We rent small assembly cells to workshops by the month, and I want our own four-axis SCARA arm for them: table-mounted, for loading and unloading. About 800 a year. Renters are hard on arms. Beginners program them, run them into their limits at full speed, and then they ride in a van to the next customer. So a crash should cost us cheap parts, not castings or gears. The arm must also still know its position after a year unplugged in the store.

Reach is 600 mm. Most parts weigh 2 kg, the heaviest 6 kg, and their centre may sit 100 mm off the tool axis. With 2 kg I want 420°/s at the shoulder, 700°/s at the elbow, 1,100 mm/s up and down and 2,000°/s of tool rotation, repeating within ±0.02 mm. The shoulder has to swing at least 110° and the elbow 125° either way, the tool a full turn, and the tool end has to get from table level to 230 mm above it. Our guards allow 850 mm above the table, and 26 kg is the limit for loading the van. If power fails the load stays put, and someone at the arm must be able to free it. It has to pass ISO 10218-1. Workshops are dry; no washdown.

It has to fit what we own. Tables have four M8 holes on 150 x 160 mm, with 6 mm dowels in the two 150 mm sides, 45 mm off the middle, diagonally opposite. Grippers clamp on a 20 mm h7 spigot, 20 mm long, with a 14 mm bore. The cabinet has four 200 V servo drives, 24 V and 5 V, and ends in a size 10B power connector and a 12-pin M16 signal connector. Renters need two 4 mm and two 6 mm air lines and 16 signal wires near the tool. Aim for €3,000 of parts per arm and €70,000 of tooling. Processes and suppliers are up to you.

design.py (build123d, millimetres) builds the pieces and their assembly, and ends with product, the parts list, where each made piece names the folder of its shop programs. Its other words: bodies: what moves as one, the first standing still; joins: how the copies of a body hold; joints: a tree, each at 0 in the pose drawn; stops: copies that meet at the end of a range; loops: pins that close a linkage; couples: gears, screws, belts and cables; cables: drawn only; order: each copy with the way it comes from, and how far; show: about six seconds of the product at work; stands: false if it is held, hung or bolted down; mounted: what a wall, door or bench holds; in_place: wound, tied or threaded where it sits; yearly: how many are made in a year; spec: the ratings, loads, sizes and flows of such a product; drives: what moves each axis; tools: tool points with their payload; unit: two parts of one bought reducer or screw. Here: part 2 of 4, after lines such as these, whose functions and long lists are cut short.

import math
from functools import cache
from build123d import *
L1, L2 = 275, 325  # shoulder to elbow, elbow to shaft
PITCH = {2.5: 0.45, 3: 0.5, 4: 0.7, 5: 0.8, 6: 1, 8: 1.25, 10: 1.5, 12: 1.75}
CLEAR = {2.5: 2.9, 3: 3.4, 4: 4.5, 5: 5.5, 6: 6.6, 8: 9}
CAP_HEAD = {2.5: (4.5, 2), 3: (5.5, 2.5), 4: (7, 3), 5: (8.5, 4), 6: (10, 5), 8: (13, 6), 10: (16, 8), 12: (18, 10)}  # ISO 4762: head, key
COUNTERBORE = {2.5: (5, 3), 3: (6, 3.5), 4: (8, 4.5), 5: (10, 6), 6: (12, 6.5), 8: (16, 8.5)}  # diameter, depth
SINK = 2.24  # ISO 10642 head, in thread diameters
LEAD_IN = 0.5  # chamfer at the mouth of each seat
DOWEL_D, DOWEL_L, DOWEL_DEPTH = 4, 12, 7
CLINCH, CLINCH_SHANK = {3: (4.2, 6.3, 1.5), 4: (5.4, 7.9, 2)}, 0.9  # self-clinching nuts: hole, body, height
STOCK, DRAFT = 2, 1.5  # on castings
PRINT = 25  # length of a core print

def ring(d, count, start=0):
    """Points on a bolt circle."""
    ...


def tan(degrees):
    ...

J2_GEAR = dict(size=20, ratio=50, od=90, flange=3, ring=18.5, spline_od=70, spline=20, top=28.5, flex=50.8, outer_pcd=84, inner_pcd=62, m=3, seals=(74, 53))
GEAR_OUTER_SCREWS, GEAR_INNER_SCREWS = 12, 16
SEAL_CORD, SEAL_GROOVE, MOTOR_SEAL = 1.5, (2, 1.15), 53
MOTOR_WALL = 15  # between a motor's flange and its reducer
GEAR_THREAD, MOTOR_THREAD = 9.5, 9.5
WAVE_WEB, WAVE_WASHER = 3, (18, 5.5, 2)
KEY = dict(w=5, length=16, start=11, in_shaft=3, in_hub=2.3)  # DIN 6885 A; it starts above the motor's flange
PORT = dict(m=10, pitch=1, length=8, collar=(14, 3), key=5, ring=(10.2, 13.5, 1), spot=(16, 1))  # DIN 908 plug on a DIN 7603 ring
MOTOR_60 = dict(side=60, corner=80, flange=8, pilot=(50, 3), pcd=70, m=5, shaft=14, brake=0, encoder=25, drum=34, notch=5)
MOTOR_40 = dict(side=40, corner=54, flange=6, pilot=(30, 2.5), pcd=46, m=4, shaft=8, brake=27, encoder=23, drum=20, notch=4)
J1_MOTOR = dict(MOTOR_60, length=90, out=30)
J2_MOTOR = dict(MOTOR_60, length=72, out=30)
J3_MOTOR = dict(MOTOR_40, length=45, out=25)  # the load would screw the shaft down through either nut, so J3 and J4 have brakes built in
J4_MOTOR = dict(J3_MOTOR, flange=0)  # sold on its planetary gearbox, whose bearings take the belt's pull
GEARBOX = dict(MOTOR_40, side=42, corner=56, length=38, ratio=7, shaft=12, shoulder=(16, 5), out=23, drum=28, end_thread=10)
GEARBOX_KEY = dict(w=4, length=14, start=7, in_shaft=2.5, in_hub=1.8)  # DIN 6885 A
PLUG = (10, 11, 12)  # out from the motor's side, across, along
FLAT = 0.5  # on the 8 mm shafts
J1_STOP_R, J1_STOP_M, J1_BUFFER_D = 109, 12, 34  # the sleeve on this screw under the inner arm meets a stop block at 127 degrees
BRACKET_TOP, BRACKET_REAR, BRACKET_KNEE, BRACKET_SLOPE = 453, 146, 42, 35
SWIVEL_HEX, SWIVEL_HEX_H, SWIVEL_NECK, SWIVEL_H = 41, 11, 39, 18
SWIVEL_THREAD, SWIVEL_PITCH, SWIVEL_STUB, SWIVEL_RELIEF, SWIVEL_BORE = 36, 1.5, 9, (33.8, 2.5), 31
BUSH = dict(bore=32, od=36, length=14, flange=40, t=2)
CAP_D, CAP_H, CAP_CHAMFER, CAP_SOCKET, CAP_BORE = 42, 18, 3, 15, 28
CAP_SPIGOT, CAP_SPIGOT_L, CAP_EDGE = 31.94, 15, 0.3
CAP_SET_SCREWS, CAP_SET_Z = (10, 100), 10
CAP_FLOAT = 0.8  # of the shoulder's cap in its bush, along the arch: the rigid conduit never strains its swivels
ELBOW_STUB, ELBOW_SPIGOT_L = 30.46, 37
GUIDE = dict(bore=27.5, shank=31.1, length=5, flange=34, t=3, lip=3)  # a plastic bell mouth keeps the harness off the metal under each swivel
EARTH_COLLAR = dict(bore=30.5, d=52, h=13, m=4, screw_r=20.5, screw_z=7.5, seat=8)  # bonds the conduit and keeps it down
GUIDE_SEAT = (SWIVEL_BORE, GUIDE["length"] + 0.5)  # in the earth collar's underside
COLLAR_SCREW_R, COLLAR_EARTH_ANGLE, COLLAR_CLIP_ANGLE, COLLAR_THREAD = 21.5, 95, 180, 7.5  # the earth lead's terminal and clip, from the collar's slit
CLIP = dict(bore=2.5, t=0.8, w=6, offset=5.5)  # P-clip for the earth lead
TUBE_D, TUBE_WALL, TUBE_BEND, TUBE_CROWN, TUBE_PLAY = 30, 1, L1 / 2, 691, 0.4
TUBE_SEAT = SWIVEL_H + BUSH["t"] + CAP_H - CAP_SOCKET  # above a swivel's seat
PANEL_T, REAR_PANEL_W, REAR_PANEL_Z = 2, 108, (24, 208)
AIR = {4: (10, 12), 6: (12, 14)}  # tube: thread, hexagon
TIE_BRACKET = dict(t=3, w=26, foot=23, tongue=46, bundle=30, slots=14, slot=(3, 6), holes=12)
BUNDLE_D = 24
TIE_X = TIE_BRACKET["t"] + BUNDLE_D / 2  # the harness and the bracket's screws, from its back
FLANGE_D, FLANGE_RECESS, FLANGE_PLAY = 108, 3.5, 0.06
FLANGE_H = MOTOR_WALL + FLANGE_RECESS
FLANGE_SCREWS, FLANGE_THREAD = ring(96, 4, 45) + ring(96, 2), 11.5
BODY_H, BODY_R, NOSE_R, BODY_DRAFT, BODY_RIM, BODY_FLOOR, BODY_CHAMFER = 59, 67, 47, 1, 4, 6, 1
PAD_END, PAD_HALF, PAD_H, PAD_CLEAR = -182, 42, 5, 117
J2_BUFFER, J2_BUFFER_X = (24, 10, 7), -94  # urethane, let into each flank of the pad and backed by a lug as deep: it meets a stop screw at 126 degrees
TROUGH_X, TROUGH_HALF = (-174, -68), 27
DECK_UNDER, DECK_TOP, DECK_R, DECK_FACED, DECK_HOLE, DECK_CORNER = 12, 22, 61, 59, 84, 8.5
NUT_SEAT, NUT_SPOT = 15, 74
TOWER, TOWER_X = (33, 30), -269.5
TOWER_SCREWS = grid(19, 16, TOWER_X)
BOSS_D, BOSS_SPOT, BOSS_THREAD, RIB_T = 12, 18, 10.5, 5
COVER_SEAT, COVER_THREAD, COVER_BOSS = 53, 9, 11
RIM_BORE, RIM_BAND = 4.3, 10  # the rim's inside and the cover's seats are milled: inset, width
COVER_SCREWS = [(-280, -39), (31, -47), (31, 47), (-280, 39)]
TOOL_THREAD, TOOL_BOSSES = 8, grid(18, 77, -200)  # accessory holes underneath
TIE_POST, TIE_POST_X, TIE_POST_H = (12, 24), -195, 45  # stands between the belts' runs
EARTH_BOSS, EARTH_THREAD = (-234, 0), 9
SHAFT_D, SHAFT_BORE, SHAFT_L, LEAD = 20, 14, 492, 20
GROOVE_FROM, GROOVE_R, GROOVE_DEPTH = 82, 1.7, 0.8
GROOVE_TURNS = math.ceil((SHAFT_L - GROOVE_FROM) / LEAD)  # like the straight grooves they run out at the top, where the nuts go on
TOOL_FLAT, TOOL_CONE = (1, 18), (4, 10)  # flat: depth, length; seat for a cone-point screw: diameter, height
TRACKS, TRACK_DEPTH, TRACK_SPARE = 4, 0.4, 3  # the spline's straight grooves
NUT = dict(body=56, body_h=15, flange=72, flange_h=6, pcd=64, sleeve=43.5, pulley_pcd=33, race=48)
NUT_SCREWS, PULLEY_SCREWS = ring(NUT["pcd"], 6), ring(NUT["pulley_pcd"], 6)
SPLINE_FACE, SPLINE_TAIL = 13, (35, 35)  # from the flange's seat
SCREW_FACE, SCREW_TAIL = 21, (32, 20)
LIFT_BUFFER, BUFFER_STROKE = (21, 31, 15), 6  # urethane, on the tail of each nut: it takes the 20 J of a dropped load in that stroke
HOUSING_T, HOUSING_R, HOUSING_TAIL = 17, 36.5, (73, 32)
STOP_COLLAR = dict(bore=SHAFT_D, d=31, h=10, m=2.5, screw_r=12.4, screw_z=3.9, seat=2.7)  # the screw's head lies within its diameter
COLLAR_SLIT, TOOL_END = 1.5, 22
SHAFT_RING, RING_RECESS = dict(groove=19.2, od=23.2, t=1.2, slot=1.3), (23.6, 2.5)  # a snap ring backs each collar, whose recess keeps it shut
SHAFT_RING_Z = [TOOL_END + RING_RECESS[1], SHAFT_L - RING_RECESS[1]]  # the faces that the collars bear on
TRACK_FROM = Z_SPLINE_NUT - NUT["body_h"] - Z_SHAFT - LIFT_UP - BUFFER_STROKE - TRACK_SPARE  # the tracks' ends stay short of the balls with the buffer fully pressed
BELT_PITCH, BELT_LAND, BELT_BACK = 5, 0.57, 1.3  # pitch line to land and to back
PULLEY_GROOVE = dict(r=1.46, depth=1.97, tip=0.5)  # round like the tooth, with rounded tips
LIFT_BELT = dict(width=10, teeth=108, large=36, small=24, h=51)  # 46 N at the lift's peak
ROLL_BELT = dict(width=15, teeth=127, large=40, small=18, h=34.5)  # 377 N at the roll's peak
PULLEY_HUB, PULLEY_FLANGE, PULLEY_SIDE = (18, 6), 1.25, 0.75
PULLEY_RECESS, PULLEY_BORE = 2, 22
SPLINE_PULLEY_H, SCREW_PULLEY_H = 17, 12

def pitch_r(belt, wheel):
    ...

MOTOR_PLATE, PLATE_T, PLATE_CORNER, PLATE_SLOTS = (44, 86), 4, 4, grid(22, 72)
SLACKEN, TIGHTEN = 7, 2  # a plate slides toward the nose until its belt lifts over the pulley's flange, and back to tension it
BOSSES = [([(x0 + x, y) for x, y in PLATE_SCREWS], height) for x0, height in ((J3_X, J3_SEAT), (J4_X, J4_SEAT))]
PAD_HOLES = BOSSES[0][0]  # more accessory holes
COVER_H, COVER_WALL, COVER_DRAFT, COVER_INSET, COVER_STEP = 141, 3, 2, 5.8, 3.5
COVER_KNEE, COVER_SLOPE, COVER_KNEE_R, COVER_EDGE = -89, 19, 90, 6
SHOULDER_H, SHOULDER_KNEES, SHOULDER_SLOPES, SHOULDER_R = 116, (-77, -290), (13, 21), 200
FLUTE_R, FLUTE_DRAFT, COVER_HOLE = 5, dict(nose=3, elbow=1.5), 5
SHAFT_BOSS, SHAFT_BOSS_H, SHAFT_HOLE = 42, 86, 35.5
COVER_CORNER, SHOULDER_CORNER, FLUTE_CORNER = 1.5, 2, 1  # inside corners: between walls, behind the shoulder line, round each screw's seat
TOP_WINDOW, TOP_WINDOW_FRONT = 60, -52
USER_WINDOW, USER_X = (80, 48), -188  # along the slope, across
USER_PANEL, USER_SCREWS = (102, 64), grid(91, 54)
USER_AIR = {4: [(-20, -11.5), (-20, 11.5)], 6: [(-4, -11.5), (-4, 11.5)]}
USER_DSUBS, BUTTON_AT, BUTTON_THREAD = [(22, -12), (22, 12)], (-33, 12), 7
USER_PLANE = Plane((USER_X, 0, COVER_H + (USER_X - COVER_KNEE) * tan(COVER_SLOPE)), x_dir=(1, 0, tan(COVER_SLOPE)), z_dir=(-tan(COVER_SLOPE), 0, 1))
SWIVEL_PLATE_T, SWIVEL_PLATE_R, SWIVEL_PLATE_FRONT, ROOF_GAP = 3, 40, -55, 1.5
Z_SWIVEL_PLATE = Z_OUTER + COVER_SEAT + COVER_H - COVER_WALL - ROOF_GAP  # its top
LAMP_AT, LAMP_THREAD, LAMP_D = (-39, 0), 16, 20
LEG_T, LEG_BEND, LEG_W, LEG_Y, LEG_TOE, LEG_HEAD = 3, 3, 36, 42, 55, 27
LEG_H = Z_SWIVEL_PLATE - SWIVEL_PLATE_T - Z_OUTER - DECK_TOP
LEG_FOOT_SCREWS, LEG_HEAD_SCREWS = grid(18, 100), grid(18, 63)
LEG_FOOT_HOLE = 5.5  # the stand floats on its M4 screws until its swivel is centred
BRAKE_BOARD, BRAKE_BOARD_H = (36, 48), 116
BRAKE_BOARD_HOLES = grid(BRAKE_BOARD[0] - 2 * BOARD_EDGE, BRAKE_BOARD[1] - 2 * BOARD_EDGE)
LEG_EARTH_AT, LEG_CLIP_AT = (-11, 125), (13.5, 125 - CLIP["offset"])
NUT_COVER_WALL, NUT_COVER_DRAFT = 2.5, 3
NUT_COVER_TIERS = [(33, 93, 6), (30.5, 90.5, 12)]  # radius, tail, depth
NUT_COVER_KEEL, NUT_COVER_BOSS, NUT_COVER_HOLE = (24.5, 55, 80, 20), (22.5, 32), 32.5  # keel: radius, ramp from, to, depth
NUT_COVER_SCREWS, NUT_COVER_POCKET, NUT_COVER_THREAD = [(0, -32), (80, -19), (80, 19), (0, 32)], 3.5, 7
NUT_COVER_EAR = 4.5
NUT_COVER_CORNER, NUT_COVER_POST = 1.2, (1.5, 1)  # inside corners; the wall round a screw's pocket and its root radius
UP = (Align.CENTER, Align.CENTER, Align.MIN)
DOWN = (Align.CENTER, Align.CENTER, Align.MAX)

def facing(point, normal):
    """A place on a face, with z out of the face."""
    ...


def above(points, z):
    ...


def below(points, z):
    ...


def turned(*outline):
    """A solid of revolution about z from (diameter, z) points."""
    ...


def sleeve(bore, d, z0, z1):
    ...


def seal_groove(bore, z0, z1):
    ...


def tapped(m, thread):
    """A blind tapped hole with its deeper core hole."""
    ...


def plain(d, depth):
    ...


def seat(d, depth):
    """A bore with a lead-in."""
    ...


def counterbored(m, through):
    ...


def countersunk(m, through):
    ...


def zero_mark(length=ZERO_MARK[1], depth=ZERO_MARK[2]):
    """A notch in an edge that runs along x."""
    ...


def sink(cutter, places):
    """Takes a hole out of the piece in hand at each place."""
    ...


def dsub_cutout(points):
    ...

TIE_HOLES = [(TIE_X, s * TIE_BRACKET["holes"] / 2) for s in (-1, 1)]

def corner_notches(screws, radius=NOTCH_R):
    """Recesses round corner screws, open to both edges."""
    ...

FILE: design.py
# ======== Outer arm

def make_j2_flange():
    """The reducer's side lies on z = 0, the motor's on top."""
    d, c = FLANGE_D - FLANGE_PLAY, LEAD_IN
    with BuildPart() as flange:
        add(turned((0, 0), (d - 2 * c, 0), (d, c), (d, FLANGE_H - 1), (d - 2, FLANGE_H), (0, FLANGE_H)))
        sink(seat(J2_GEAR["od"], FLANGE_RECESS), below([(0, 0)], 0))
        sink(seat(J2_MOTOR["pilot"][0], FLANGE_H), [Pos(Z=FLANGE_H)])
        add(seal_groove(MOTOR_SEAL, FLANGE_H - SEAL_GROOVE[1], FLANGE_H), mode=Mode.SUBTRACT)
        sink(tapped(3, GEAR_THREAD - 1.5), below(ring(J2_GEAR["outer_pcd"], GEAR_OUTER_SCREWS), FLANGE_RECESS))
        sink(tapped(5, MOTOR_THREAD), above(ring(J2_MOTOR["pcd"], 4, 45), FLANGE_H))
        sink(tapped(5, FLANGE_THREAD), above(FLANGE_SCREWS, FLANGE_H))
    return flange.part


def arm_plan(inset=0):
    """The outer arm from above: two rounds joined by tangents."""
    lean = math.asin((BODY_R - NOSE_R) / L2)
    rear, nose = BODY_R - inset, NOSE_R - inset
    a = (-rear * math.sin(lean), rear * math.cos(lean))
    b = (-L2 - nose * math.sin(lean), nose * math.cos(lean))
    with BuildSketch() as plan:
        with BuildLine():
            ThreePointArc((a[0], -a[1]), (rear, 0), a)
            Line(a, b)
            ThreePointArc(b, (-L2 - nose, 0), (b[0], -b[1]))
            Line((b[0], -b[1]), (a[0], -a[1]))
        make_face()
    return plan.sketch


def cone(d, z0, z1):
    """A cast boss, d across at z1, that widens toward z0."""
    return turned((0, z0), (d + 2 * abs(z1 - z0) * tan(DRAFT), z0), (d, z1), (0, z1))


def lump(x, y, size, z0, z1, radius):
    """A cast rib or pad of that size at z1, which widens toward z0."""
    grow = abs(z1 - z0) * tan(DRAFT)
    with BuildPart() as block:
        with BuildSketch(Plane.XY.offset(z0)):
            with Locations((x, y)):
                RectangleRounded(size[0] + 2 * grow, size[1] + 2 * grow, radius + grow)
        extrude(amount=z1 - z0, taper=DRAFT)
    return block.part


def outward(x, y):
    """A cover screw's place, with x toward the outer arm's wall."""
    return Location((x, y), math.degrees(math.atan2(y, x)) if x > 0 else math.copysign(90, y))


RIM_INSET = BODY_H * tan(BODY_DRAFT)


@cache
def outer_arm_casting():
    """The raw tub, parted at its underside, the core of the elbow's seat, and its print."""
    top, low = BODY_H + STOCK, BODY_FLOOR - 1
    with BuildPart() as room:
        extrude(Pos(Z=top + 1) * arm_plan(RIM_INSET + BODY_RIM - (top + 1 - BODY_H) * tan(DRAFT)), BODY_FLOOR - top - 1, taper=DRAFT)
        fillet(room.edges().group_by(Axis.Z)[0], 3)
        add(lump(sum(TROUGH_X) / 2, 0, (TROUGH_X[1] - TROUGH_X[0], 2 * TROUGH_HALF), BODY_FLOOR + 1, BODY_FLOOR - PAD_H, 8))
        solids = [cone(2 * DECK_R + 3, 0, DECK_TOP + STOCK), Pos(-L2, 0) * cone(2 * NOSE_R - 8, 0, NUT_SEAT + STOCK), lump(TOWER_X, 0, TOWER, low, top + 2, 5)]
        solids += [lump(DECK_R / 2, 0, (2 * DECK_R, 3 * BODY_R), low, DECK_TOP + STOCK, 2), lump(-L2 - 16, 0, (80, 3 * NOSE_R), low, NUT_SEAT + STOCK, 2)]  # both run out into the walls
        for points, height in BOSSES:
            for x, y in points:
                solids.append(Pos(x, y) * cone(BOSS_D, low, height + STOCK))
                solids.append(lump(x, y + math.copysign(14, y), (RIB_T, 28), low, min(height, COVER_SEAT) - 3, 2))
        solids += [lump(TIE_POST_X, 0, TIE_POST, low, TIE_POST_H + STOCK, 5), Pos(*EARTH_BOSS) * cone(BOSS_D, low, top)]
        solids += [outward(x, y) * lump(COVER_BOSS, 0, (3 * COVER_BOSS, COVER_BOSS), low, COVER_SEAT + STOCK, COVER_BOSS / 2 - 0.5) for x, y in COVER_SCREWS]
        solids += [Pos(x - L2, y) * cone(BOSS_D - 2, low, NUT_COVER_THREAD + 6) for x, y in NUT_COVER_SCREWS if x]
        solids += [lump(x, y + math.copysign(BOSS_D, y), (BOSS_D - 2, 3 * BOSS_D), low, TOOL_THREAD + 6, 4) for x, y in TOOL_BOSSES]
        for solid in solids:
            add(solid, mode=Mode.SUBTRACT)
    with BuildPart() as tub:
        extrude(arm_plan(), top, taper=BODY_DRAFT)
        add(lump(PAD_END / 2, 0, (-PAD_END, 2 * PAD_HALF), 0, -PAD_H, 8))
        add(lump(J2_BUFFER_X, 0, (J2_BUFFER[0], 2 * (PAD_HALF - J2_BUFFER[1] + STOCK)), 0, -J2_BUFFER[2] - STOCK / 2, 2))
        add(room.part, mode=Mode.SUBTRACT)
        add(cone(DECK_HOLE - 2 * STOCK - 1, DECK_TOP + STOCK + 1, DECK_UNDER - STOCK), mode=Mode.SUBTRACT)
        add(Pos(-L2, 0) * cone(NUT["body"] - 2 * STOCK - 1, NUT_SEAT + STOCK + 1, -1), mode=Mode.SUBTRACT)
    d = FLANGE_D - 2 * STOCK - 1
    print_ = cone(d - 1, 0, -PRINT)
    return tub.part, cone(d, 0, DECK_UNDER - STOCK) + print_, print_


def deck_face():
    """What is milled of the deck over the elbow."""
    with BuildSketch() as face:
        Circle(DECK_FACED)
        with Locations((-DECK_FACED / 2, 0)):
            RectangleRounded(DECK_FACED + 16, 56, 9)
        with Locations(*[(x, y) for x, y in COVER_SCREWS if x > 0]):
            Circle(BOSS_D / 2 + 2.5, mode=Mode.SUBTRACT)
        fillet([v for v in face.vertices() if v.X > 0 and abs(v.Y) > 1 and math.hypot(v.X, v.Y) > DECK_FACED - 0.1], DECK_CORNER)
    return face.sketch


def rim_band():
    """What is milled inside the rim, down to the cover's seats."""
    with BuildSketch() as band:
        add(arm_plan(RIM_BORE))
        add(arm_plan(RIM_BORE + RIM_BAND), mode=Mode.SUBTRACT)
        with Locations(*COVER_SCREWS):
            Circle(BOSS_D / 2)
    return band.sketch


TIE_POST_SCREWS = [(TIE_POST_X, y) for _, y in TIE_HOLES]


def at_nose(points):
    return [(x - L2, y) for x, y in points]


def make_outer_arm():
    with BuildPart() as arm:
        add(outer_arm_casting()[0])
        split(bisect_by=Plane.XY.offset(BODY_H), keep=Keep.BOTTOM)
        chamfer(arm.faces().filter_by(Plane.XY).sort_by_distance((BODY_R, 0, BODY_H))[0].outer_wire().edges(), BODY_CHAMFER)
        sink(plain(PAD_CLEAR, PAD_H), [Pos()])
        split(bisect_by=Plane.XY.offset(-J2_BUFFER[2]))
        with BuildSketch():
            with Locations(*[(J2_BUFFER_X, s * PAD_HALF) for s in (-1, 1)]):
                SlotCenterToCenter(J2_BUFFER[0], 2 * J2_BUFFER[1])
        extrude(amount=-J2_BUFFER[2], mode=Mode.SUBTRACT)
        sink(seat(FLANGE_D, DECK_UNDER), below([(0, 0)], 0))
        extrude(Pos(Z=DECK_TOP) * deck_face(), STOCK + 1, mode=Mode.SUBTRACT)
        sink(plain(DECK_HOLE, DECK_TOP), [Pos(Z=DECK_TOP)])
        sink(plain(CLEAR[5], DECK_TOP - DECK_UNDER), above(FLANGE_SCREWS, DECK_TOP))
        sink(plain(4, DECK_TOP - DECK_UNDER), above(LEG_FOOT_SCREWS, DECK_TOP))  # tapped through
        sink(plain(NUT_SPOT, STOCK + 1), [Pos(-L2, 0, NUT_SEAT + STOCK + 1)])
        sink(seat(NUT["body"], NUT_SEAT), [Pos(-L2, 0, NUT_SEAT)])
        sink(plain(4, NUT_SEAT), above(at_nose(NUT_SCREWS), NUT_SEAT))  # tapped through
        extrude(Pos(Z=COVER_SEAT) * rim_band(), BODY_H - COVER_SEAT, dir=(0, 0, 1), mode=Mode.SUBTRACT)
        for points, height in [*BOSSES, (TIE_POST_SCREWS, TIE_POST_H)]:
            if height < BODY_H:
                sink(plain(BOSS_SPOT, STOCK + 1), above(points, height + STOCK + 1))
            sink(tapped(5, BOSS_THREAD), above(points, height))
        sink(tapped(4, EARTH_THREAD), above([EARTH_BOSS], BODY_H))
        sink(tapped(5, BOSS_THREAD), above(TOWER_SCREWS, BODY_H))
        sink(tapped(4, COVER_THREAD), above(COVER_SCREWS, COVER_SEAT))
        sink(tapped(3, NUT_COVER_THREAD), below(at_nose(NUT_COVER_SCREWS), 0))
        sink(tapped(4, TOOL_THREAD), below(PAD_HOLES, -PAD_H) + below(TOOL_BOSSES, 0))
        sink(zero_mark(), below([(0, BODY_R)], 0))
    return arm.part


def nut_housing_outline():
    with BuildSketch() as outline:
        Circle(HOUSING_R)
        with Locations((HOUSING_TAIL[0] / 2, 0)):
            RectangleRounded(*HOUSING_TAIL, 5)
        fillet([v for v in outline.vertices() if HOUSING_R / 2 < v.X < HOUSING_R and abs(v.Y) > 1], 10)
    return outline.sketch


HOUSING_SCREWS = [(x + L2, y) for x, y in TOWER_SCREWS]
SCREW_NUT_SCREWS = ring(NUT["pcd"], 6, 30)


def make_nut_housing():
    """It floats 0.25 on its screws, so that the shaft itself brings both nuts into line."""
    with BuildPart() as housing:
        extrude(nut_housing_outline(), HOUSING_T)
        sink(seat(NUT["body"], HOUSING_T), [Pos(Z=HOUSING_T)])
        sink(plain(4, HOUSING_T), above(SCREW_NUT_SCREWS, HOUSING_T))  # tapped through
        sink(counterbored(5, HOUSING_T), above(HOUSING_SCREWS, HOUSING_T))
    return housing.part


def tip_d(belt, wheel):
    return round(2 * (pitch_r(belt, wheel) - BELT_LAND), 2)


def groove_circle(belt, wheel):
    """The diameter on which the middles of a pulley's round grooves lie."""
    return tip_d(belt, wheel) - 2 * (PULLEY_GROOVE["depth"] - PULLEY_GROOVE["r"])


def toothed(belt, wheel):
    """A pulley's outline, with a groove on the x axis."""
    with BuildSketch() as outline:
        Circle(tip_d(belt, wheel) / 2)
        with PolarLocations(groove_circle(belt, wheel) / 2, belt[wheel]):
            Circle(PULLEY_GROOVE["r"], mode=Mode.SUBTRACT)
        fillet([v for v in outline.vertices() if math.hypot(v.X, v.Y) > tip_d(belt, wheel) / 2 - 0.01], PULLEY_GROOVE["tip"])
    return outline.sketch


def nut_pulley(belt, height):
    """Its recess, on z = 0, centres it on the nut's sleeve."""
    with BuildPart() as pulley:
        extrude(toothed(belt, "large"), height, dir=(0, 0, 1))
        sink(seat(NUT["sleeve"], PULLEY_RECESS), below([(0, 0)], 0))
        sink(plain(PULLEY_BORE, height), [Pos(Z=height)])
        sink(counterbored(4, height), above(PULLEY_SCREWS, height))
    return pulley.part


def make_spline_pulley():
    return nut_pulley(ROLL_BELT, SPLINE_PULLEY_H)


def make_screw_pulley():
    return nut_pulley(LIFT_BELT, SCREW_PULLEY_H)


SMALL_MOTOR_SCREWS = ring(MOTOR_40["pcd"], 4, 45)
PILOT_HOLE = MOTOR_40["pilot"][0] + 0.3


def motor_plate_blank():
    with BuildSketch() as blank:
        RectangleRounded(*MOTOR_PLATE, PLATE_CORNER)
        Circle(PILOT_HOLE / 2, mode=Mode.SUBTRACT)
        with Locations(*PLATE_SLOTS):
            SlotCenterToCenter(SLACKEN + TIGHTEN, CLEAR[5], mode=Mode.SUBTRACT)
    return blank.sketch


def make_motor_plate():
    with BuildPart() as plate:
        extrude(motor_plate_blank(), PLATE_T)
        sink(plain(4, PLATE_T), above(SMALL_MOTOR_SCREWS, PLATE_T))  # tapped
    return plate.part


def clamp_screw(size):
    """The seat of a collar's clamp screw, whose head lies toward -y."""
    return facing((size["screw_r"], -size["seat"], size["screw_z"]), (0, -1, 0))


def clamp_collar(size):
    """Slit along +x."""
    bore, d, h, m, c = size["bore"], size["d"], size["h"], size["m"], LEAD_IN
    with BuildPart() as collar:
        add(turned((bore + 2 * c, 0), (d - 2 * c, 0), (d, c), (d, h - c), (d - 2 * c, h), (bore + 2 * c, h), (bore, h - c), (bore, c)))
        Box(d, COLLAR_SLIT, 3 * h, align=(Align.MIN, Align.CENTER, Align.CENTER), mode=Mode.SUBTRACT)
        with BuildSketch(Plane.XZ.offset(size["seat"])):  # the head's notch is open to the outside
            SlotCenterPoint((size["screw_r"] + d / 4, size["screw_z"]), (size["screw_r"], size["screw_z"]), COUNTERBORE[m][0])
        extrude(amount=d / 2, mode=Mode.SUBTRACT)
        sink(plain(CLEAR[m], size["seat"]), [clamp_screw(size)])
        sink(plain(m, d / 2), [clamp_screw(size) * Pos(Z=-size["seat"])])  # tapped through
    return collar.part


def make_stop_collar():
    """It meets its buffer with the face on z = 0."""
    with BuildPart() as collar:
        add(clamp_collar(STOP_COLLAR))
        sink(seat(*RING_RECESS), [Pos(Z=STOP_COLLAR["h"])])
    return collar.part


def make_wave_washer():
    with BuildPart() as washer:
        extrude(wave_washer_blank(), WAVE_WASHER[2])
    return washer.part


def wave_washer_blank():
    with BuildSketch() as blank:
        Circle(WAVE_WASHER[0] / 2)
        Circle(WAVE_WASHER[1] / 2, mode=Mode.SUBTRACT)
    return blank.sketch


# ======== Covers of the outer arm

def roof(corners, radii, wall):
    """All below a line of corners (x, z) with rounded knees, lowered by wall."""
    with BuildSketch(Plane.XZ) as side:
        Polygon((corners[0][0], -20), *corners, (corners[-1][0], -20), align=None)
        for (x, z), r in zip(corners[1:-1], radii):
            fillet(side.vertices().sort_by_distance((x, z, 0))[0], r)
        if wall:
            offset(amount=-wall)
    with BuildPart() as prism:
        extrude(side.sketch, 2 * BODY_R, both=True)
    return prism.part


def crown_edges(solid, way):
    """The edges round the faces that look up (1) or down (-1)."""
    rim = [e for f in solid.faces() if way * f.normal_at().Z > 0.5 for e in f.edges()]
    return [e for e in rim if sum(e.is_same(o) for o in rim) == 1]


def cover_tier(inset, top, edge, start):
    with BuildPart() as tier:
        extrude(Pos(Z=start) * arm_plan(inset + start * tan(COVER_DRAFT)), COVER_H + 10, taper=COVER_DRAFT)
        add(top, mode=Mode.INTERSECT)
        fillet(crown_edges(tier, 1), edge)
    return tier.part


def flute(x, y, wall):
    """A screw's groove in the cover's side."""
    start = COVER_WALL if not wall else -2
    with BuildPart() as groove:
        with BuildSketch(Plane.XY.offset(start)):
            with Locations(outward(x, y) * Pos(15, 0)):
                SlotCenterToCenter(30, 2 * (FLUTE_R + wall))
        extrude(amount=COVER_H + 5, taper=-FLUTE_DRAFT["elbow" if x > 0 else "nose"])
        if not wall:
            fillet(crown_edges(groove, -1), FLUTE_CORNER)
    return groove.part


@cache
def cover_skin(wall):
    """The cover's outside as one solid, or with wall the room in it."""
    rear, nose = BODY_R + 20, -L2 - NOSE_R - 20
    drop = lambda z, x0, x1, slope: (x1, z - (x0 - x1) * tan(slope))
    top = [(rear, COVER_H), (COVER_KNEE, COVER_H), drop(COVER_H, COVER_KNEE, nose, COVER_SLOPE)]
    second = drop(SHOULDER_H, *SHOULDER_KNEES, SHOULDER_SLOPES[0])
    shoulder = [(rear, SHOULDER_H), (SHOULDER_KNEES[0], SHOULDER_H), second, drop(second[1], second[0], nose, SHOULDER_SLOPES[1])]
    start, boss = -1 if wall else 0, SHAFT_BOSS - 2 * wall
    with BuildPart() as skin:
        add(cover_tier(COVER_INSET + wall, roof(shoulder, (SHOULDER_R, SHOULDER_R), wall), SHOULDER_CORNER if wall else COVER_WALL, start))
        add(cover_tier(COVER_INSET + COVER_STEP + wall, roof(top, (COVER_KNEE_R,), wall), COVER_EDGE - wall, 5))
        with Locations((-L2, 0)):
            add(turned((0, 10), (boss + 2 * (SHAFT_BOSS_H - wall - 10) * tan(1), 10), (boss, SHAFT_BOSS_H - wall - 1), (boss - 2, SHAFT_BOSS_H - wall), (0, SHAFT_BOSS_H - wall)))
        fillet(skin.edges(Select.NEW), COVER_CORNER + wall)
        add([flute(x, y, wall) for x, y in COVER_SCREWS], mode=Mode.SUBTRACT)
        if wall:
            fillet([e for e in skin.edges(Select.NEW) if e.center().Z > 0], COVER_CORNER)
    return skin.part


@cache
def cover_windows():
    """Openings that the mould forms from above."""
    length, low = USER_WINDOW[0] * math.cos(math.radians(COVER_SLOPE)), USER_PLANE.origin.Z - 25
    with BuildPart() as windows:
        with BuildSketch(Plane.XY.offset(COVER_H - 2 * COVER_WALL)) as top:
            Circle(TOP_WINDOW / 2)
            Rectangle(-TOP_WINDOW_FRONT, TOP_WINDOW, align=(Align.MAX, Align.CENTER))
            fillet(top.vertices().group_by(Axis.X)[0], 5)
        extrude(amount=3 * COVER_WALL, taper=-3)
        with BuildSketch(Plane.XY.offset(low)):
            with Locations((USER_X, 0)):
                RectangleRounded(length - 1, USER_WINDOW[1] - 1, 2)
        extrude(amount=50, taper=-COVER_DRAFT)
        with Locations((-L2, 0)):
            add(turned((0, SHAFT_BOSS_H - 5), (SHAFT_HOLE - 0.2, SHAFT_BOSS_H - 5), (SHAFT_HOLE + 0.4, SHAFT_BOSS_H + 1), (0, SHAFT_BOSS_H + 1)))
        with Locations(*COVER_SCREWS):
            add(turned((0, -1), (COVER_HOLE, -1), (COVER_HOLE + 0.2, COVER_WALL + 1), (0, COVER_WALL + 1)))
    return windows.part


def make_cover():
    with BuildPart() as cover:
        add(cover_skin(0))
        add(cover_skin(COVER_WALL), mode=Mode.SUBTRACT)
        add(cover_windows(), mode=Mode.SUBTRACT)
        sink(countersunk(3, COVER_WALL + 1), [USER_PLANE.location * p for p in above(USER_SCREWS, 0)])
    return cover.part


def user_panel_blank():
    with BuildSketch() as blank:
        RectangleRounded(*USER_PANEL, PLATE_CORNER)
        for tube, points in USER_AIR.items():
            with Locations(*points):
                Circle(AIR[tube][0] / 2 + 0.2, mode=Mode.SUBTRACT)
        with Locations(BUTTON_AT):
            Circle(BUTTON_THREAD / 2 + 0.2, mode=Mode.SUBTRACT)
        add(dsub_cutout(USER_DSUBS), mode=Mode.SUBTRACT)
    return blank.sketch


def make_user_panel():
    with BuildPart() as panel:
        extrude(user_panel_blank(), PANEL_T)
        sink(plain(CLINCH[3][0], PANEL_T), above(USER_SCREWS, PANEL_T))
    return panel.part


def teardrop(radius, tail, corner):
    with BuildSketch() as plan:
        Circle(radius)
        Rectangle(tail, 2 * radius, align=(Align.MIN, Align.CENTER))
        fillet(plan.vertices().group_by(Axis.X)[-1], corner)
    return plan.sketch


@cache
def nut_cover_skin(wall):
    """The nut cover's outside, or with wall the room in it; it hangs below z = 0."""
    start = 1 if wall else 0
    radius, ramp, tail, depth = NUT_COVER_KEEL
    second = NUT_COVER_TIERS[1][2]
    with BuildPart() as keel:
        extrude(Pos(Z=-1) * teardrop(radius + 1 - wall, tail + 10 - wall, 5), wall + 1 - depth, taper=NUT_COVER_DRAFT)
        split(bisect_by=Plane((ramp, 0, wall * 1.05 - depth), z_dir=(second - depth, 0, tail - ramp)))
        split(bisect_by=Plane.YZ.offset(tail + 2), keep=Keep.BOTTOM)
        if wall:
            fillet([e for e in crown_edges(keel, -1) if e.center().X < tail], NUT_COVER_CORNER)
    with BuildPart() as skin:
        for r, end, deep in NUT_COVER_TIERS:
            extrude(Pos(Z=start) * teardrop(r - wall, end - wall, 8 - wall - (NUT_COVER_TIERS[0][0] - r)), wall - deep - start, taper=NUT_COVER_DRAFT)
            if wall:
                fillet(skin.edges().group_by(Axis.Z)[0], NUT_COVER_CORNER)
        add(keel.part)
        d, deep = 2 * (NUT_COVER_BOSS[0] - wall), NUT_COVER_BOSS[1] - wall
        add(turned((0, -2), (d + 1, -2), (d - 1, 1 - deep), (d - 3, -deep), (0, -deep)))
        if not wall:
            fillet(skin.edges(Select.NEW), NUT_COVER_CORNER)
        for x, y in NUT_COVER_SCREWS:
            r, floor = (NUT_COVER_POCKET + NUT_COVER_POST[0], 2) if wall else (NUT_COVER_POCKET, -NUT_COVER_WALL)
            with Locations((x, y)):
                if not wall and not x:
                    add(turned((0, 0), (2 * NUT_COVER_EAR + 0.3, 0), (2 * NUT_COVER_EAR, floor), (0, floor)))
                add(turned((0, floor), (2 * r, floor), (2 * r + 0.8, -depth - 1), (0, -depth - 1)), mode=Mode.SUBTRACT)
            if wall:
                fillet([e for e in skin.edges(Select.NEW) if e.center().Z < 0], NUT_COVER_POST[1])
    return skin.part


def nut_cover_holes():
    with BuildPart() as holes:
        add(turned((0, 5 - NUT_COVER_BOSS[1]), (NUT_COVER_HOLE - 0.2, 5 - NUT_COVER_BOSS[1]), (NUT_COVER_HOLE + 0.4, -1 - NUT_COVER_BOSS[1]), (0, -1 - NUT_COVER_BOSS[1])))
        with Locations(*NUT_COVER_SCREWS):
            add(turned((0, 1), (CLEAR[3], 1), (CLEAR[3] + 0.2, -NUT_COVER_WALL - 1), (0, -NUT_COVER_WALL - 1)))
    return holes.part


def make_nut_cover():
    with BuildPart() as cover:
        add(nut_cover_skin(0))
        add(nut_cover_skin(NUT_COVER_WALL), mode=Mode.SUBTRACT)
        add(nut_cover_holes(), mode=Mode.SUBTRACT)
    return cover.part


# ======== The harness's way: swivels, conduit and their plate

def swivel_plate_blank():
    with BuildSketch() as blank:
        Circle(SWIVEL_PLATE_R)
        Rectangle(-SWIVEL_PLATE_FRONT, 2 * SWIVEL_PLATE_R, align=(Align.MAX, Align.CENTER))
        fillet(blank.vertices().group_by(Axis.X)[0], PLATE_CORNER)
        Circle(SWIVEL_THREAD / 2 + 0.2, mode=Mode.SUBTRACT)
        with Locations(LAMP_AT):
            Circle(LAMP_THREAD / 2 + 0.2, mode=Mode.SUBTRACT)
    return blank.sketch


def make_swivel_plate():
    with BuildPart() as plate:
        extrude(swivel_plate_blank(), SWIVEL_PLATE_T)
        sink(countersunk(3, SWIVEL_PLATE_T), above(LEG_HEAD_SCREWS, SWIVEL_PLATE_T))
    return plate.part


# The web's holes as (x, height); each leg has those of both sides
LEG_BOARD_HOLES = [(x, BRAKE_BOARD_H + y) for x, y in BRAKE_BOARD_HOLES]

def make_swivel_leg():
    """A Z of sheet on the +y side of the elbow: foot outward, head inward."""
    t, web = LEG_T, LEG_Y - LEG_T
    on_web = lambda points: [facing((x, LEG_Y, z), (0, 1, 0)) for x, z in points]
    with BuildPart() as leg:
        with BuildSketch(Plane.YZ) as section:
            Polygon((web, 0), (LEG_TOE, 0), (LEG_TOE, t), (LEG_Y, t), (LEG_Y, LEG_H), (LEG_HEAD, LEG_H), (LEG_HEAD, LEG_H - t), (web, LEG_H - t), align=None)
            for corner, r in (((LEG_Y, t), LEG_BEND), ((web, LEG_H - t), LEG_BEND), ((web, 0), LEG_BEND + t), ((LEG_Y, LEG_H), LEG_BEND + t)):
                fillet(section.vertices().sort_by_distance((*corner, 0))[0], r)
        extrude(amount=LEG_W / 2, both=True)
        sink(plain(LEG_FOOT_HOLE, t), above(LEG_FOOT_SCREWS[2:], t))
        sink(plain(3, t), above(LEG_HEAD_SCREWS[2:], LEG_H) + on_web([*LEG_BOARD_HOLES, LEG_CLIP_AT]))  # tapped
        sink(plain(CLINCH[4][0], t), on_web([LEG_EARTH_AT]))
    return leg.part


def make_swivel_body():
    """Its hexagon seats on z = 0."""
    c, (relief, relief_w), corners = LEAD_IN, SWIVEL_RELIEF, SWIVEL_HEX / math.cos(math.pi / 6)
    with BuildPart() as body:
        add(turned((0, -SWIVEL_STUB), (SWIVEL_THREAD - 2, -SWIVEL_STUB), (SWIVEL_THREAD, 1 - SWIVEL_STUB), (SWIVEL_THREAD, -relief_w), (relief, -relief_w), (relief, 0), (corners + 1, 0),
                   (corners + 1, SWIVEL_HEX_H), (SWIVEL_NECK, SWIVEL_HEX_H), (SWIVEL_NECK, SWIVEL_H), (0, SWIVEL_H)))
        with BuildSketch(Plane.XY.offset(-SWIVEL_STUB)):
            RegularPolygon(SWIVEL_HEX / 2, 6, major_radius=False)
        extrude(amount=SWIVEL_STUB + SWIVEL_H, mode=Mode.INTERSECT)
        sink(seat(BUSH["od"], BUSH["length"] + c), [Pos(Z=SWIVEL_H)])
        sink(plain(SWIVEL_BORE, SWIVEL_STUB + SWIVEL_H), [Pos(Z=SWIVEL_H)])
    return body.part


def cap_blank(spigot):
    """A cap on a spigot of (diameter, z) points, from its end upward. Its shoulder, which rides on the bush, lies on z = 0."""
    end = spigot[0][1]
    with BuildPart() as cap:
        add(turned((0, end), *spigot, (CAP_SPIGOT, 0), (CAP_D - 2, 0), (CAP_D, 1), (CAP_D, CAP_H - CAP_CHAMFER), (CAP_D - 2 * CAP_CHAMFER, CAP_H), (0, CAP_H)))
        sink(seat(TUBE_D + TUBE_PLAY, CAP_SOCKET), [Pos(Z=CAP_H)])
        sink(plain(CAP_BORE, CAP_H - end), [Pos(Z=CAP_H)])
        sink(turned((0, 0), (CAP_BORE + 2 * CAP_EDGE, 0), (CAP_BORE, -CAP_EDGE), (0, -CAP_EDGE)), below([(0, 0)], end) + [Pos(Z=CAP_H - CAP_SOCKET)])  # both edges that the harness passes are broken
        sink(plain(4, CAP_D / 2 - CAP_BORE / 2), [radial(a, CAP_D / 2, CAP_SET_Z) for a in CAP_SET_SCREWS])  # tapped
    return cap.part


SHOULDER_SPIGOT = [(CAP_SPIGOT - 2 * LEAD_IN, -CAP_SPIGOT_L), (CAP_SPIGOT, LEAD_IN - CAP_SPIGOT_L)]
ELBOW_SPIGOT = [(ELBOW_STUB - 2 * CAP_EDGE, -ELBOW_SPIGOT_L), (ELBOW_STUB, CAP_EDGE - ELBOW_SPIGOT_L), (ELBOW_STUB, -CAP_SPIGOT_L - 1), (CAP_SPIGOT, -CAP_SPIGOT_L)]


def floating_journal():
    """An oval that fills the bush across the arch and floats in it along the arch."""
    with BuildSketch() as oval:
        for s, mode in ((1, Mode.ADD), (-1, Mode.INTERSECT)):
            with Locations((0, s * CAP_FLOAT)):
                Circle(CAP_SPIGOT / 2, mode=mode)
    return oval.sketch


def make_swivel_cap():
    with BuildPart() as cap:
        add(cap_blank(SHOULDER_SPIGOT))
        with BuildSketch():
            Circle(CAP_D / 2)
            add(floating_journal(), mode=Mode.SUBTRACT)
        extrude(amount=-CAP_SPIGOT_L, mode=Mode.SUBTRACT)
    return cap.part


def make_elbow_cap():
    """Its round journal guides the conduit; the earth collar grips its stub."""
    with BuildPart() as cap:
        add(cap_blank(ELBOW_SPIGOT))
    return cap.part


def make_harness_guide():
    """Its flange hangs below z = 0."""
    g = GUIDE
    with BuildPart() as guide:
        add(turned((g["bore"], -g["t"]), (g["flange"], -g["t"]), (g["flange"], 0), (g["shank"], 0), (g["shank"], g["length"] - LEAD_IN), (g["shank"] - 2 * LEAD_IN, g["length"]),
                   (g["bore"] + 2 * LEAD_IN, g["length"]), (g["bore"], g["length"] - LEAD_IN)))
        fillet(guide.edges().group_by(Axis.Z)[0].sort_by(SortBy.RADIUS)[0], g["lip"])
    return guide.part


def under_collar(angle):
    """A screw's place under the earth collar: x runs anticlockwise round the axis, y outward."""
    return Rot(Z=angle) * Plane((COLLAR_SCREW_R, 0, 0), x_dir=(0, 1, 0), z_dir=(0, 0, -1)).location


def make_earth_collar():
    with BuildPart() as collar:
        add(clamp_collar(EARTH_COLLAR))
        sink(seat(*GUIDE_SEAT), below([(0, 0)], 0))
        sink(tapped(4, COLLAR_THREAD), [under_collar(COLLAR_EARTH_ANGLE)])
        sink(tapped(3, COLLAR_THREAD), [under_collar(COLLAR_CLIP_ANGLE)])
    return collar.part


def radial(angle, r, z):
    """A place on a round, with z pointing outward."""
    return Rot(Z=angle) * Pos(r, 0, z) * Rot(Y=90)


Z_TUBE = BRACKET_TOP + TUBE_SEAT
TUBE_LEGS = [TUBE_CROWN - TUBE_BEND - z - TUBE_SEAT for z in (BRACKET_TOP, Z_SWIVEL_PLATE)]  # straight, at the shoulder and at the elbow


def make_conduit():
    with BuildPart() as conduit:
        with BuildLine(Plane.YZ) as path:
            Line((0, 0), (0, TUBE_LEGS[0]))
            ThreePointArc((0, TUBE_LEGS[0]), (TUBE_BEND, TUBE_LEGS[0] + TUBE_BEND), (L1, TUBE_LEGS[0]))
            Line((L1, TUBE_LEGS[0]), (L1, TUBE_LEGS[0] - TUBE_LEGS[1]))
        with BuildSketch():
            Circle(TUBE_D / 2)
            Circle(TUBE_D / 2 - TUBE_WALL, mode=Mode.SUBTRACT)
        sweep(path=path.wire())
    return conduit.part


# ======== Standard parts

BUTTON_HEAD = {3: (5.7, 1.65, 2), 4: (7.6, 2.2, 2.5)}  # ISO 7380: head, height, key
SMALL_KEY = {3: 1.5, 4: 2}  # ISO 4026
WASHER = {4: (4.3, 9, 0.8), 5: (5.3, 10, 1)}  # ISO 7089
LOCK_WASHER = (4.1, 7.6, 0.9)  # DIN 127 B M4, pressed flat
STANDOFF = {3: (5.5, 6, 5)}  # hexagon, stud, depth of the female thread
TERMINAL = dict(ring=8.5, t=0.8, barrel=4.5, start=8, end=18)
TIE = (4.8, 1.2)


def hexagon(flats, z0, z1, turn=0):
    with BuildPart() as prism:
        with BuildSketch(Plane.XY.offset(z0)):
            RegularPolygon(flats / 2, 6, major_radius=False, rotation=turn)
        extrude(amount=z1 - z0)
    return prism.part


def socket_screw(m, length, head, key, depth):
    """A screw from its head's outline, which ends at its top."""
    c, top = PITCH[m] * 0.6, head[-1][1]
    with BuildPart() as screw:
        add(turned((0, -length), (m - 2 * c, -length), (m, c - length), *head, (0, top)))
        add(hexagon(key, top - depth, top), mode=Mode.SUBTRACT)
    return screw.part


@cache
def cap_screw(m, length):
    d, key = CAP_HEAD[m]
    return socket_screw(m, length, [(m, 0), (d, 0), (d, 0.9 * m), (d - 0.2 * m, m)], key, m / 2)


@cache
def button_screw(m, length):
    d, h, key = BUTTON_HEAD[m]
    return socket_screw(m, length, [(m, 0), (d, 0), (d, 0.15 * h), (0.85 * d, 0.6 * h), (0.5 * d, h)], key, 0.6 * h)


@cache
def sunk_screw(m, length):
    return socket_screw(m, length, [(m, (m - SINK * m) / 2), (SINK * m, 0)], BUTTON_HEAD[m][2], 0.4 * m)


@cache
def set_screw(m, length):
    return socket_screw(m, length, [(m, 0)], SMALL_KEY[m], 2)


@cache
def nut(m, flats, h):
    with BuildPart() as body:
        add(hexagon(flats, 0, h))
        Cylinder(m / 2, h, align=UP, mode=Mode.SUBTRACT)
    return body.part


@cache
def clinch_nut(m):
    """Its body stands on z = 0, its shank lies in the sheet."""
    hole, body, h = CLINCH[m]
    return turned((m, -CLINCH_SHANK), (hole, -CLINCH_SHANK), (hole, 0), (body, 0), (body, h), (m, h))


def lock_washer():
    return sleeve(*LOCK_WASHER[:2], 0, LOCK_WASHER[2])


@cache
def washer(m):
    return sleeve(*WASHER[m][:2], 0, WASHER[m][2])


@cache
def dowel():
    return turned((0, 0), (DOWEL_D - 0.8, 0), (DOWEL_D, 0.4), (DOWEL_D, DOWEL_L - 0.4), (DOWEL_D - 0.8, DOWEL_L), (0, DOWEL_L))


@cache
def standoff(m, h):
    flats, stud, depth = STANDOFF[m]
    with BuildPart() as post:
        add(hexagon(flats, 0, h))
        Cylinder(m / 2, stud, align=DOWN)
        sink(plain(m, min(depth, h - 0.5)), [Pos(Z=h)])
    return post.part


def o_ring(bore):
    with BuildPart() as seal:
        Torus((bore + SEAL_CORD) / 2, SEAL_CORD / 2)
    return seal.part


def parallel_key(key, shaft):
    """It lies along z, half sunk into the shaft on the +x side."""
    with BuildPart() as body:
        with BuildSketch(Plane.YZ.offset(shaft / 2 - key["in_shaft"])):
            with Locations((0, key["start"] + key["length"] / 2)):
                SlotOverall(key["length"], key["w"], rotation=90)
        extrude(amount=key["w"])
    return body.part


@cache
def screw_plug():
    (d, h), m, length = PORT["collar"], PORT["m"], PORT["length"]
    with BuildPart() as plug:
        add(turned((0, -length), (m - 1.4, -length), (m, 0.7 - length), (m, -1.5), (m - 1.6, -1.5), (m - 1.6, 0), (d, 0), (d, h - LEAD_IN), (d - 2 * LEAD_IN, h), (0, h)))
        add(hexagon(PORT["key"], h - PORT["key"], h), mode=Mode.SUBTRACT)
    return plug.part


def sealing_ring():
    return sleeve(*PORT["ring"][:2], 0, PORT["ring"][2])


def bush():
    return turned((BUSH["bore"], -BUSH["length"]), (BUSH["od"], -BUSH["length"]), (BUSH["od"], 0), (BUSH["flange"], 0), (BUSH["flange"], BUSH["t"]), (BUSH["bore"], BUSH["t"]))


def snap_ring(size):
    with BuildPart() as clip:
        add(sleeve(size["groove"], size["od"], -size["t"], 0))
        Box(size["od"], 4, 3 * size["t"], align=(Align.MIN, Align.CENTER, Align.CENTER), mode=Mode.SUBTRACT)
    return clip.part


def lift_buffer():
    return sleeve(*LIFT_BUFFER[:2], 0, LIFT_BUFFER[2])


def j1_buffer():
    """A sleeve on the stop screw's head."""
    return sleeve(CAP_HEAD[J1_STOP_M][0], J1_BUFFER_D, 0, J1_STOP_M)


def strip(size):
    """It stands on z = 0."""
    with BuildPart() as body:
        Box(*size, align=UP)
    return body.part


CLIP_AXIS = (0, CLIP["offset"], CLIP["t"] + CLIP["bore"] / 2)


@cache
def p_clip():
    """Its screw stands on the origin, and its lead runs along x."""
    t, w, (_, y, z) = CLIP["t"], CLIP["w"], CLIP_AXIS
    with BuildPart() as clip:
        with BuildSketch():
            Circle(w / 2)
            Rectangle(w, y, align=(Align.CENTER, Align.MIN))
            Circle(3.2 / 2, mode=Mode.SUBTRACT)
        extrude(amount=2 * t)
        with Locations(Pos(0, y, z) * Rot(Y=90)):
            Cylinder(z, w)
            Cylinder(CLIP["bore"] / 2, w, mode=Mode.SUBTRACT)
    return clip.part


def ring_terminal():
    """Its wire leaves along +x."""
    t, barrel = TERMINAL["t"], TERMINAL["barrel"]
    with BuildPart() as terminal:
        with BuildSketch():
            Circle(TERMINAL["ring"] / 2)
            Rectangle(TERMINAL["end"], 3, align=(Align.MIN, Align.CENTER))
            Circle(2.15, mode=Mode.SUBTRACT)
        extrude(amount=t)
        with BuildSketch(Plane.YZ.offset(TERMINAL["start"])):
            with Locations((0, barrel / 2)):
                Circle(barrel / 2)
        extrude(amount=TERMINAL["end"] - TERMINAL["start"])
    return terminal.part


def cable_tie():
    """Closed round the harness and through a tie bracket's tongue, whose back lies on x = 0."""
    (w, t), span = TIE, TIE_BRACKET["slots"]
    with BuildPart() as tie:
        with BuildSketch(Plane.XZ):
            for grow, mode in ((t, Mode.ADD), (0, Mode.SUBTRACT)):
                with Locations((TIE_X, 0)):
                    Circle(BUNDLE_D / 2 + grow - 0.2, mode=mode)
                    Rectangle(TIE_X + grow, span - t + 2 * grow, align=(Align.MAX, Align.CENTER), mode=mode)
            with Locations((TIE_X + BUNDLE_D / 2, 0)):
                Rectangle(5, 7, align=(Align.MIN, Align.CENTER))
        extrude(amount=w / 2, both=True)
    return tie.part


# ======== Servo motors, reducers and ball screw spline

def motor_section(motor, notched):
    screws = ring(motor["pcd"], 4, 45)
    with BuildSketch() as section:
        Rectangle(motor["side"], motor["side"])
        Circle(motor["corner"] / 2, mode=Mode.INTERSECT)
        if notched:
            add(corner_notches(screws, motor["notch"]), mode=Mode.SUBTRACT)
        else:
            with Locations(*screws):
                Circle(CLEAR[motor["m"]] / 2, mode=Mode.SUBTRACT)
    return section.sketch


def plug_at(motor, which):
    """The middle of a motor's keyed power or encoder plug."""
    x, y = (motor["side"] + PLUG[0]) / 2, PLUG[1] / 2 + 0.5
    return (x, -y, PLUG[2] / 2 + 1 - motor["length"]) if which == "power" else (x, y, -motor["length"] - motor["brake"] - motor["encoder"] / 2)


def motor_case(motor):
    with BuildPart() as case:
        extrude(motor_section(motor, True), -motor["length"])
        if motor["flange"]:
            extrude(motor_section(motor, False), -motor["flange"])
        Cylinder(motor["pilot"][0] / 2, motor["pilot"][1], align=UP)
        with Locations(plug_at(motor, "power")):
            Box(*PLUG)
        add(turned((0, -motor["flange"] - 4), (motor["drum"] + 1, -motor["flange"] - 4), (motor["drum"] + 1, 8 - motor["length"]), (0, 8 - motor["length"])), mode=Mode.SUBTRACT)
        Cylinder(motor["shaft"] / 2 + 0.03, 3 * motor["length"], mode=Mode.SUBTRACT)
    return case.part


BRAKE_DISC = (26, 5, 7)  # diameter; from and to, ahead of the encoder


def motor_brake(motor):
    (d, low, high), back = BRAKE_DISC, -motor["length"] - motor["brake"]
    with BuildPart() as brake:
        extrude(Pos(Z=back) * motor_section(motor, True), motor["brake"])
        sink(plain(d + 1, high - low + 0.2), [Pos(Z=back + high + 0.1)])
        sink(plain(motor["shaft"] + 1, motor["brake"]), [Pos(Z=-motor["length"])])
    return brake.part


def motor_encoder(motor):
    back = -motor["length"] - motor["brake"]
    with BuildPart() as encoder:
        extrude(Pos(Z=back) * motor_section(motor, True), -motor["encoder"])
        chamfer(encoder.edges().group_by(Axis.Z)[0], 1)
        with Locations(plug_at(motor, "encoder")):
            Box(*PLUG)
        sink(plain(motor["drum"] + 4, 12), [Pos(Z=back)])
    return encoder.part


SHAFT_END_THREAD = 14


def motor_rotor(motor):
    """Shaft, magnet drum, brake disc and code disc."""
    d, drum, out, front = motor["shaft"], motor["drum"], motor["out"], -motor["flange"] - 4.5
    rear, back = 8.5 - motor["length"], -motor["length"] - motor["brake"]
    with BuildPart() as rotor:
        add(turned((0, back - 8), (drum, back - 8), (drum, back - 7), (d, back - 7), (d, rear), (drum, rear), (drum, front), (d, front), (d, out - LEAD_IN), (d - 2 * LEAD_IN, out), (0, out)))
        if motor["brake"]:
            add(sleeve(0, BRAKE_DISC[0], back + BRAKE_DISC[1], back + BRAKE_DISC[2]))
        if d == MOTOR_60["shaft"]:
            add(parallel_key(KEY, d), mode=Mode.SUBTRACT)
            sink(plain(5, SHAFT_END_THREAD), [Pos(Z=out)])
        elif motor["flange"]:
            with Locations((d / 2 - FLAT, 0, out)):
                Box(2, d, out - 4, align=(Align.MIN, Align.CENTER, Align.MAX), mode=Mode.SUBTRACT)
    return rotor.part


def gearbox_carrier(play):
    """The planet carrier and its journal as (diameter, z) points, upward."""
    drum, journal, low, high = GEARBOX["drum"] + play, GEARBOX["shoulder"][0] + play, 8 - GEARBOX["length"] - play, play - GEARBOX["flange"]
    return [(0, low), (drum, low), (drum, high), (journal, high), (journal, GEARBOX["shoulder"][1])]


def gearbox_case():
    length, way = GEARBOX["length"], gearbox_carrier(0.06)
    with BuildPart() as case:
        extrude(motor_section(GEARBOX, True), -length)
        extrude(motor_section(GEARBOX, False), -GEARBOX["flange"])
        Cylinder(GEARBOX["pilot"][0] / 2, GEARBOX["pilot"][1], align=UP)
        add(turned(*way, (0, way[-1][1])), mode=Mode.SUBTRACT)
        sink(plain(*J4_MOTOR["pilot"]), below([(0, 0)], -length))
        sink(plain(J4_MOTOR["shaft"] + 1, length), [Pos()])
    return case.part


def gearbox_output():
    d, out, way = GEARBOX["shaft"], GEARBOX["out"], gearbox_carrier(0)
    with BuildPart() as output:
        add(turned(*way, (d, way[-1][1]), (d, out - LEAD_IN), (d - 2 * LEAD_IN, out), (0, out)))
        sink(plain(J4_MOTOR["shaft"] + 0.2, J4_MOTOR["out"] + 0.5), below([(0, 0)], -GEARBOX["length"]))  # the sun's room
        add(parallel_key(GEARBOX_KEY, d), mode=Mode.SUBTRACT)
        sink(plain(5, GEARBOX["end_thread"]), [Pos(Z=out)])
    return output.part


def race(gear, play):
    """The crossed roller bearing's raceway as (diameter, z) points, upward."""
    d, z = gear["spline_od"] + 3 - play, (gear["flange"] + gear["ring"]) / 2
    return [(d, z - 2), (d + 4, z), (d, z + 2)]


def flexspline(gear):
    d, t, top = gear["flex"], gear["flange"], gear["top"] - 1
    with BuildPart() as hat:
        add(turned((d - 1.2, 0), (gear["od"], 0), (gear["od"], t), (d, t), (d, top), (d - 1.2, top)))
        add(seal_groove(gear["seals"][0], 0, SEAL_GROOVE[1]), mode=Mode.SUBTRACT)
        sink(plain(CLEAR[gear["m"]], t), above(ring(gear["outer_pcd"], GEAR_OUTER_SCREWS), t))
    return hat.part


def outer_ring(gear):
    way, low, high = race(gear, 0), gear["flange"], gear["ring"]
    with BuildPart() as body:
        add(turned((way[0][0], low), *way, (way[0][0], high), (gear["od"], high), (gear["od"], low)))
        sink(plain(CLEAR[gear["m"]], high), above(ring(gear["outer_pcd"], GEAR_OUTER_SCREWS), high))
    return body.part


INNER_RING_THREAD = 12


def inner_ring(gear):
    way, low, high = race(gear, 0.06), gear["flange"] + 1, gear["spline"]
    with BuildPart() as body:
        add(turned((way[0][0], low), *way, (way[0][0], high), (gear["flex"] + 2, high), (gear["flex"] + 2, low)))
        sink(plain(gear["m"], INNER_RING_THREAD), above(ring(gear["inner_pcd"], GEAR_INNER_SCREWS), high))
    return body.part


def circular_spline(gear):
    top = gear["top"]
    with BuildPart() as body:
        add(sleeve(gear["flex"] + 0.1, gear["spline_od"], gear["spline"], top))
        add(seal_groove(gear["seals"][1], top - SEAL_GROOVE[1], top), mode=Mode.SUBTRACT)
        sink(plain(CLEAR[gear["m"]], top), above(ring(gear["inner_pcd"], GEAR_INNER_SCREWS), top))
    return body.part


WAVE_HUB = (26, 7)  # diameter, start above the motor's flange
SHAFT_END = J1_MOTOR["out"] - MOTOR_WALL  # above a reducer's flange face


def wave_generator(gear):
    """Hub with keyway, and the cam in its thin ball bearing."""
    cam, low, high, d = gear["flex"] - 1.3, gear["spline"], gear["top"] - 1, MOTOR_60["shaft"]
    start, web = WAVE_HUB[1] - MOTOR_WALL, SHAFT_END + WAVE_WEB
    with BuildPart() as wave:
        add(turned((d + 1, start), (WAVE_HUB[0], start), (WAVE_HUB[0], low), (cam, low), (cam, high), (WAVE_WASHER[0] + 1, high), (WAVE_WASHER[0] + 1, web), (CLEAR[5], web), (CLEAR[5], SHAFT_END), (d, SHAFT_END), (d, start + LEAD_IN)))
        with Locations((0, 0, start)):
            Box(d / 2 + KEY["in_hub"], KEY["w"], SHAFT_END - start, align=(Align.MIN, Align.CENTER, Align.MIN), mode=Mode.SUBTRACT)
    return wave.part


def nut_race(play):
    """The support bearing's raceway as (diameter, z) points, upward."""
    d, big = NUT["sleeve"] + play, NUT["race"] + play
    return [(d, 3 - NUT["body_h"]), (big, 5 - NUT["body_h"]), (big, NUT["flange_h"] - 5), (d, NUT["flange_h"] - 3)]


def nut_ring():
    """The outer ring of either nut's support bearing; its flange seats on z = 0."""
    way, low, high = nut_race(0.06), -NUT["body_h"], NUT["flange_h"]
    with BuildPart() as body:
        add(turned((way[0][0], low), *way, (way[0][0], high), (NUT["flange"], high), (NUT["flange"], 0), (NUT["body"], 0), (NUT["body"], low + LEAD_IN), (NUT["body"] - 2 * LEAD_IN, low)))
        sink(plain(CLEAR[4], high), above(NUT_SCREWS, high))
    return body.part


SLEEVE_THREAD, SLEEVE_BORE = 10, SHAFT_D + 0.06


def track_points(depth):
    return ring(SHAFT_D + 2 * (GROOVE_R - depth), TRACKS, 45)


def spline_nut():
    """Its rows of balls run in the shaft's straight grooves."""
    (tail, end), low = SPLINE_TAIL, -NUT["body_h"]
    with BuildPart() as body:
        add(turned((SLEEVE_BORE, -end), (tail, -end), (tail, low), (NUT["sleeve"], low), *nut_race(0), (NUT["sleeve"], SPLINE_FACE), (SLEEVE_BORE, SPLINE_FACE)))
        with Locations(*above(track_points(TRACK_DEPTH), low)):
            Cylinder(GROOVE_R - 0.03, SPLINE_FACE - low, align=UP)
        sink(plain(4, SLEEVE_THREAD), above(PULLEY_SCREWS, SPLINE_FACE))
    return body.part


def screw_nut():
    (tail, end), high = SCREW_TAIL, NUT["flange_h"]
    with BuildPart() as body:
        add(turned((SLEEVE_BORE, -SCREW_FACE), (NUT["sleeve"], -SCREW_FACE), *nut_race(0), (NUT["sleeve"], high), (tail, high), (tail, end), (SLEEVE_BORE, end)))
        sink(plain(4, SLEEVE_THREAD), below(PULLEY_SCREWS, -SCREW_FACE))
    return body.part


def shaft():
    """Hollow, with a two-start right-hand ball track and four straight ones. The tool end is 20 h7; its flat clocks the tool and marks the roll's zero."""
    r, c = SHAFT_D / 2 + GROOVE_R - GROOVE_DEPTH, LEAD_IN
    with BuildPart() as turn:
        with BuildSketch(Plane.XZ):
            with Locations((r, 0)):
                Circle(GROOVE_R)
        sweep(path=Edge.make_helix(LEAD, LEAD, r), is_frenet=True)
    with BuildPart() as body:
        add(turned((SHAFT_BORE, 0), (SHAFT_D - 2 * c, 0), (SHAFT_D, c), (SHAFT_D, SHAFT_L - c), (SHAFT_D - 2 * c, SHAFT_L), (SHAFT_BORE, SHAFT_L)))
        sink(turn.part, [Pos(Z=GROOVE_FROM + k * LEAD) * Rot(Z=start) for k in range(GROOVE_TURNS) for start in (90, 270)])
        with Locations(*above(track_points(TRACK_DEPTH), TRACK_FROM)):
            Cylinder(GROOVE_R, SHAFT_L, align=UP, mode=Mode.SUBTRACT)
        for z, way in zip(SHAFT_RING_Z, (-1, 1)):
            add(sleeve(SHAFT_RING["groove"], SHAFT_D + 1, z, z + way * SHAFT_RING["slot"]), mode=Mode.SUBTRACT)
        with Locations((0, SHAFT_D / 2 - TOOL_FLAT[0])):
            Box(SHAFT_D, SHAFT_D, TOOL_FLAT[1], align=(Align.CENTER, Align.MIN, Align.MIN), mode=Mode.SUBTRACT)
        sink(turned((0, 0), (TOOL_CONE[0], 0), (0, -TOOL_CONE[0] / 2)), [radial(0, SHAFT_D / 2, TOOL_CONE[1])])
    return body.part


# ======== Belts and stock pulleys

def pulley_length(belt):
    return 2 * (PULLEY_FLANGE + PULLEY_SIDE) + belt["width"]


def flanged_wheel(belt):
    """A belt's small pulley, from z = 0 up, without its bore."""
    length = pulley_length(belt)
    with BuildPart() as wheel:
        extrude(toothed(belt, "small"), length, dir=(0, 0, 1))
        with Locations((0, 0, 0), (0, 0, length - PULLEY_FLANGE)):
            Cylinder(tip_d(belt, "small") / 2 + 2, PULLEY_FLANGE, align=UP)
    return wheel.part


def j3_pulley():
    """Its hub hangs below z = 0, with set screws along +x and +y."""
    (hub, h), length = PULLEY_HUB, pulley_length(LIFT_BELT)
    with BuildPart() as pulley:
        add(flanged_wheel(LIFT_BELT))
        Cylinder(hub / 2, h, align=DOWN)
        sink(seat(J3_MOTOR["shaft"], length + h), [Pos(Z=length)])
        sink(plain(3, hub / 2), [radial(a, hub / 2, -h / 2) for a in (0, 90)])
    return pulley.part


def j4_pulley():
    """Keyed; a screw and an end washer draw it against the shaft's shoulder, on z = 0."""
    d, length = GEARBOX["shaft"], pulley_length(ROLL_BELT)
    with BuildPart() as pulley:
        add(flanged_wheel(ROLL_BELT))
        sink(seat(d, length), below([(0, 0)], 0))
        Box(d / 2 + GEARBOX_KEY["in_hub"], GEARBOX_KEY["w"], length, align=(Align.MIN, Align.CENTER, Align.MIN), mode=Mode.SUBTRACT)
    return pulley.part
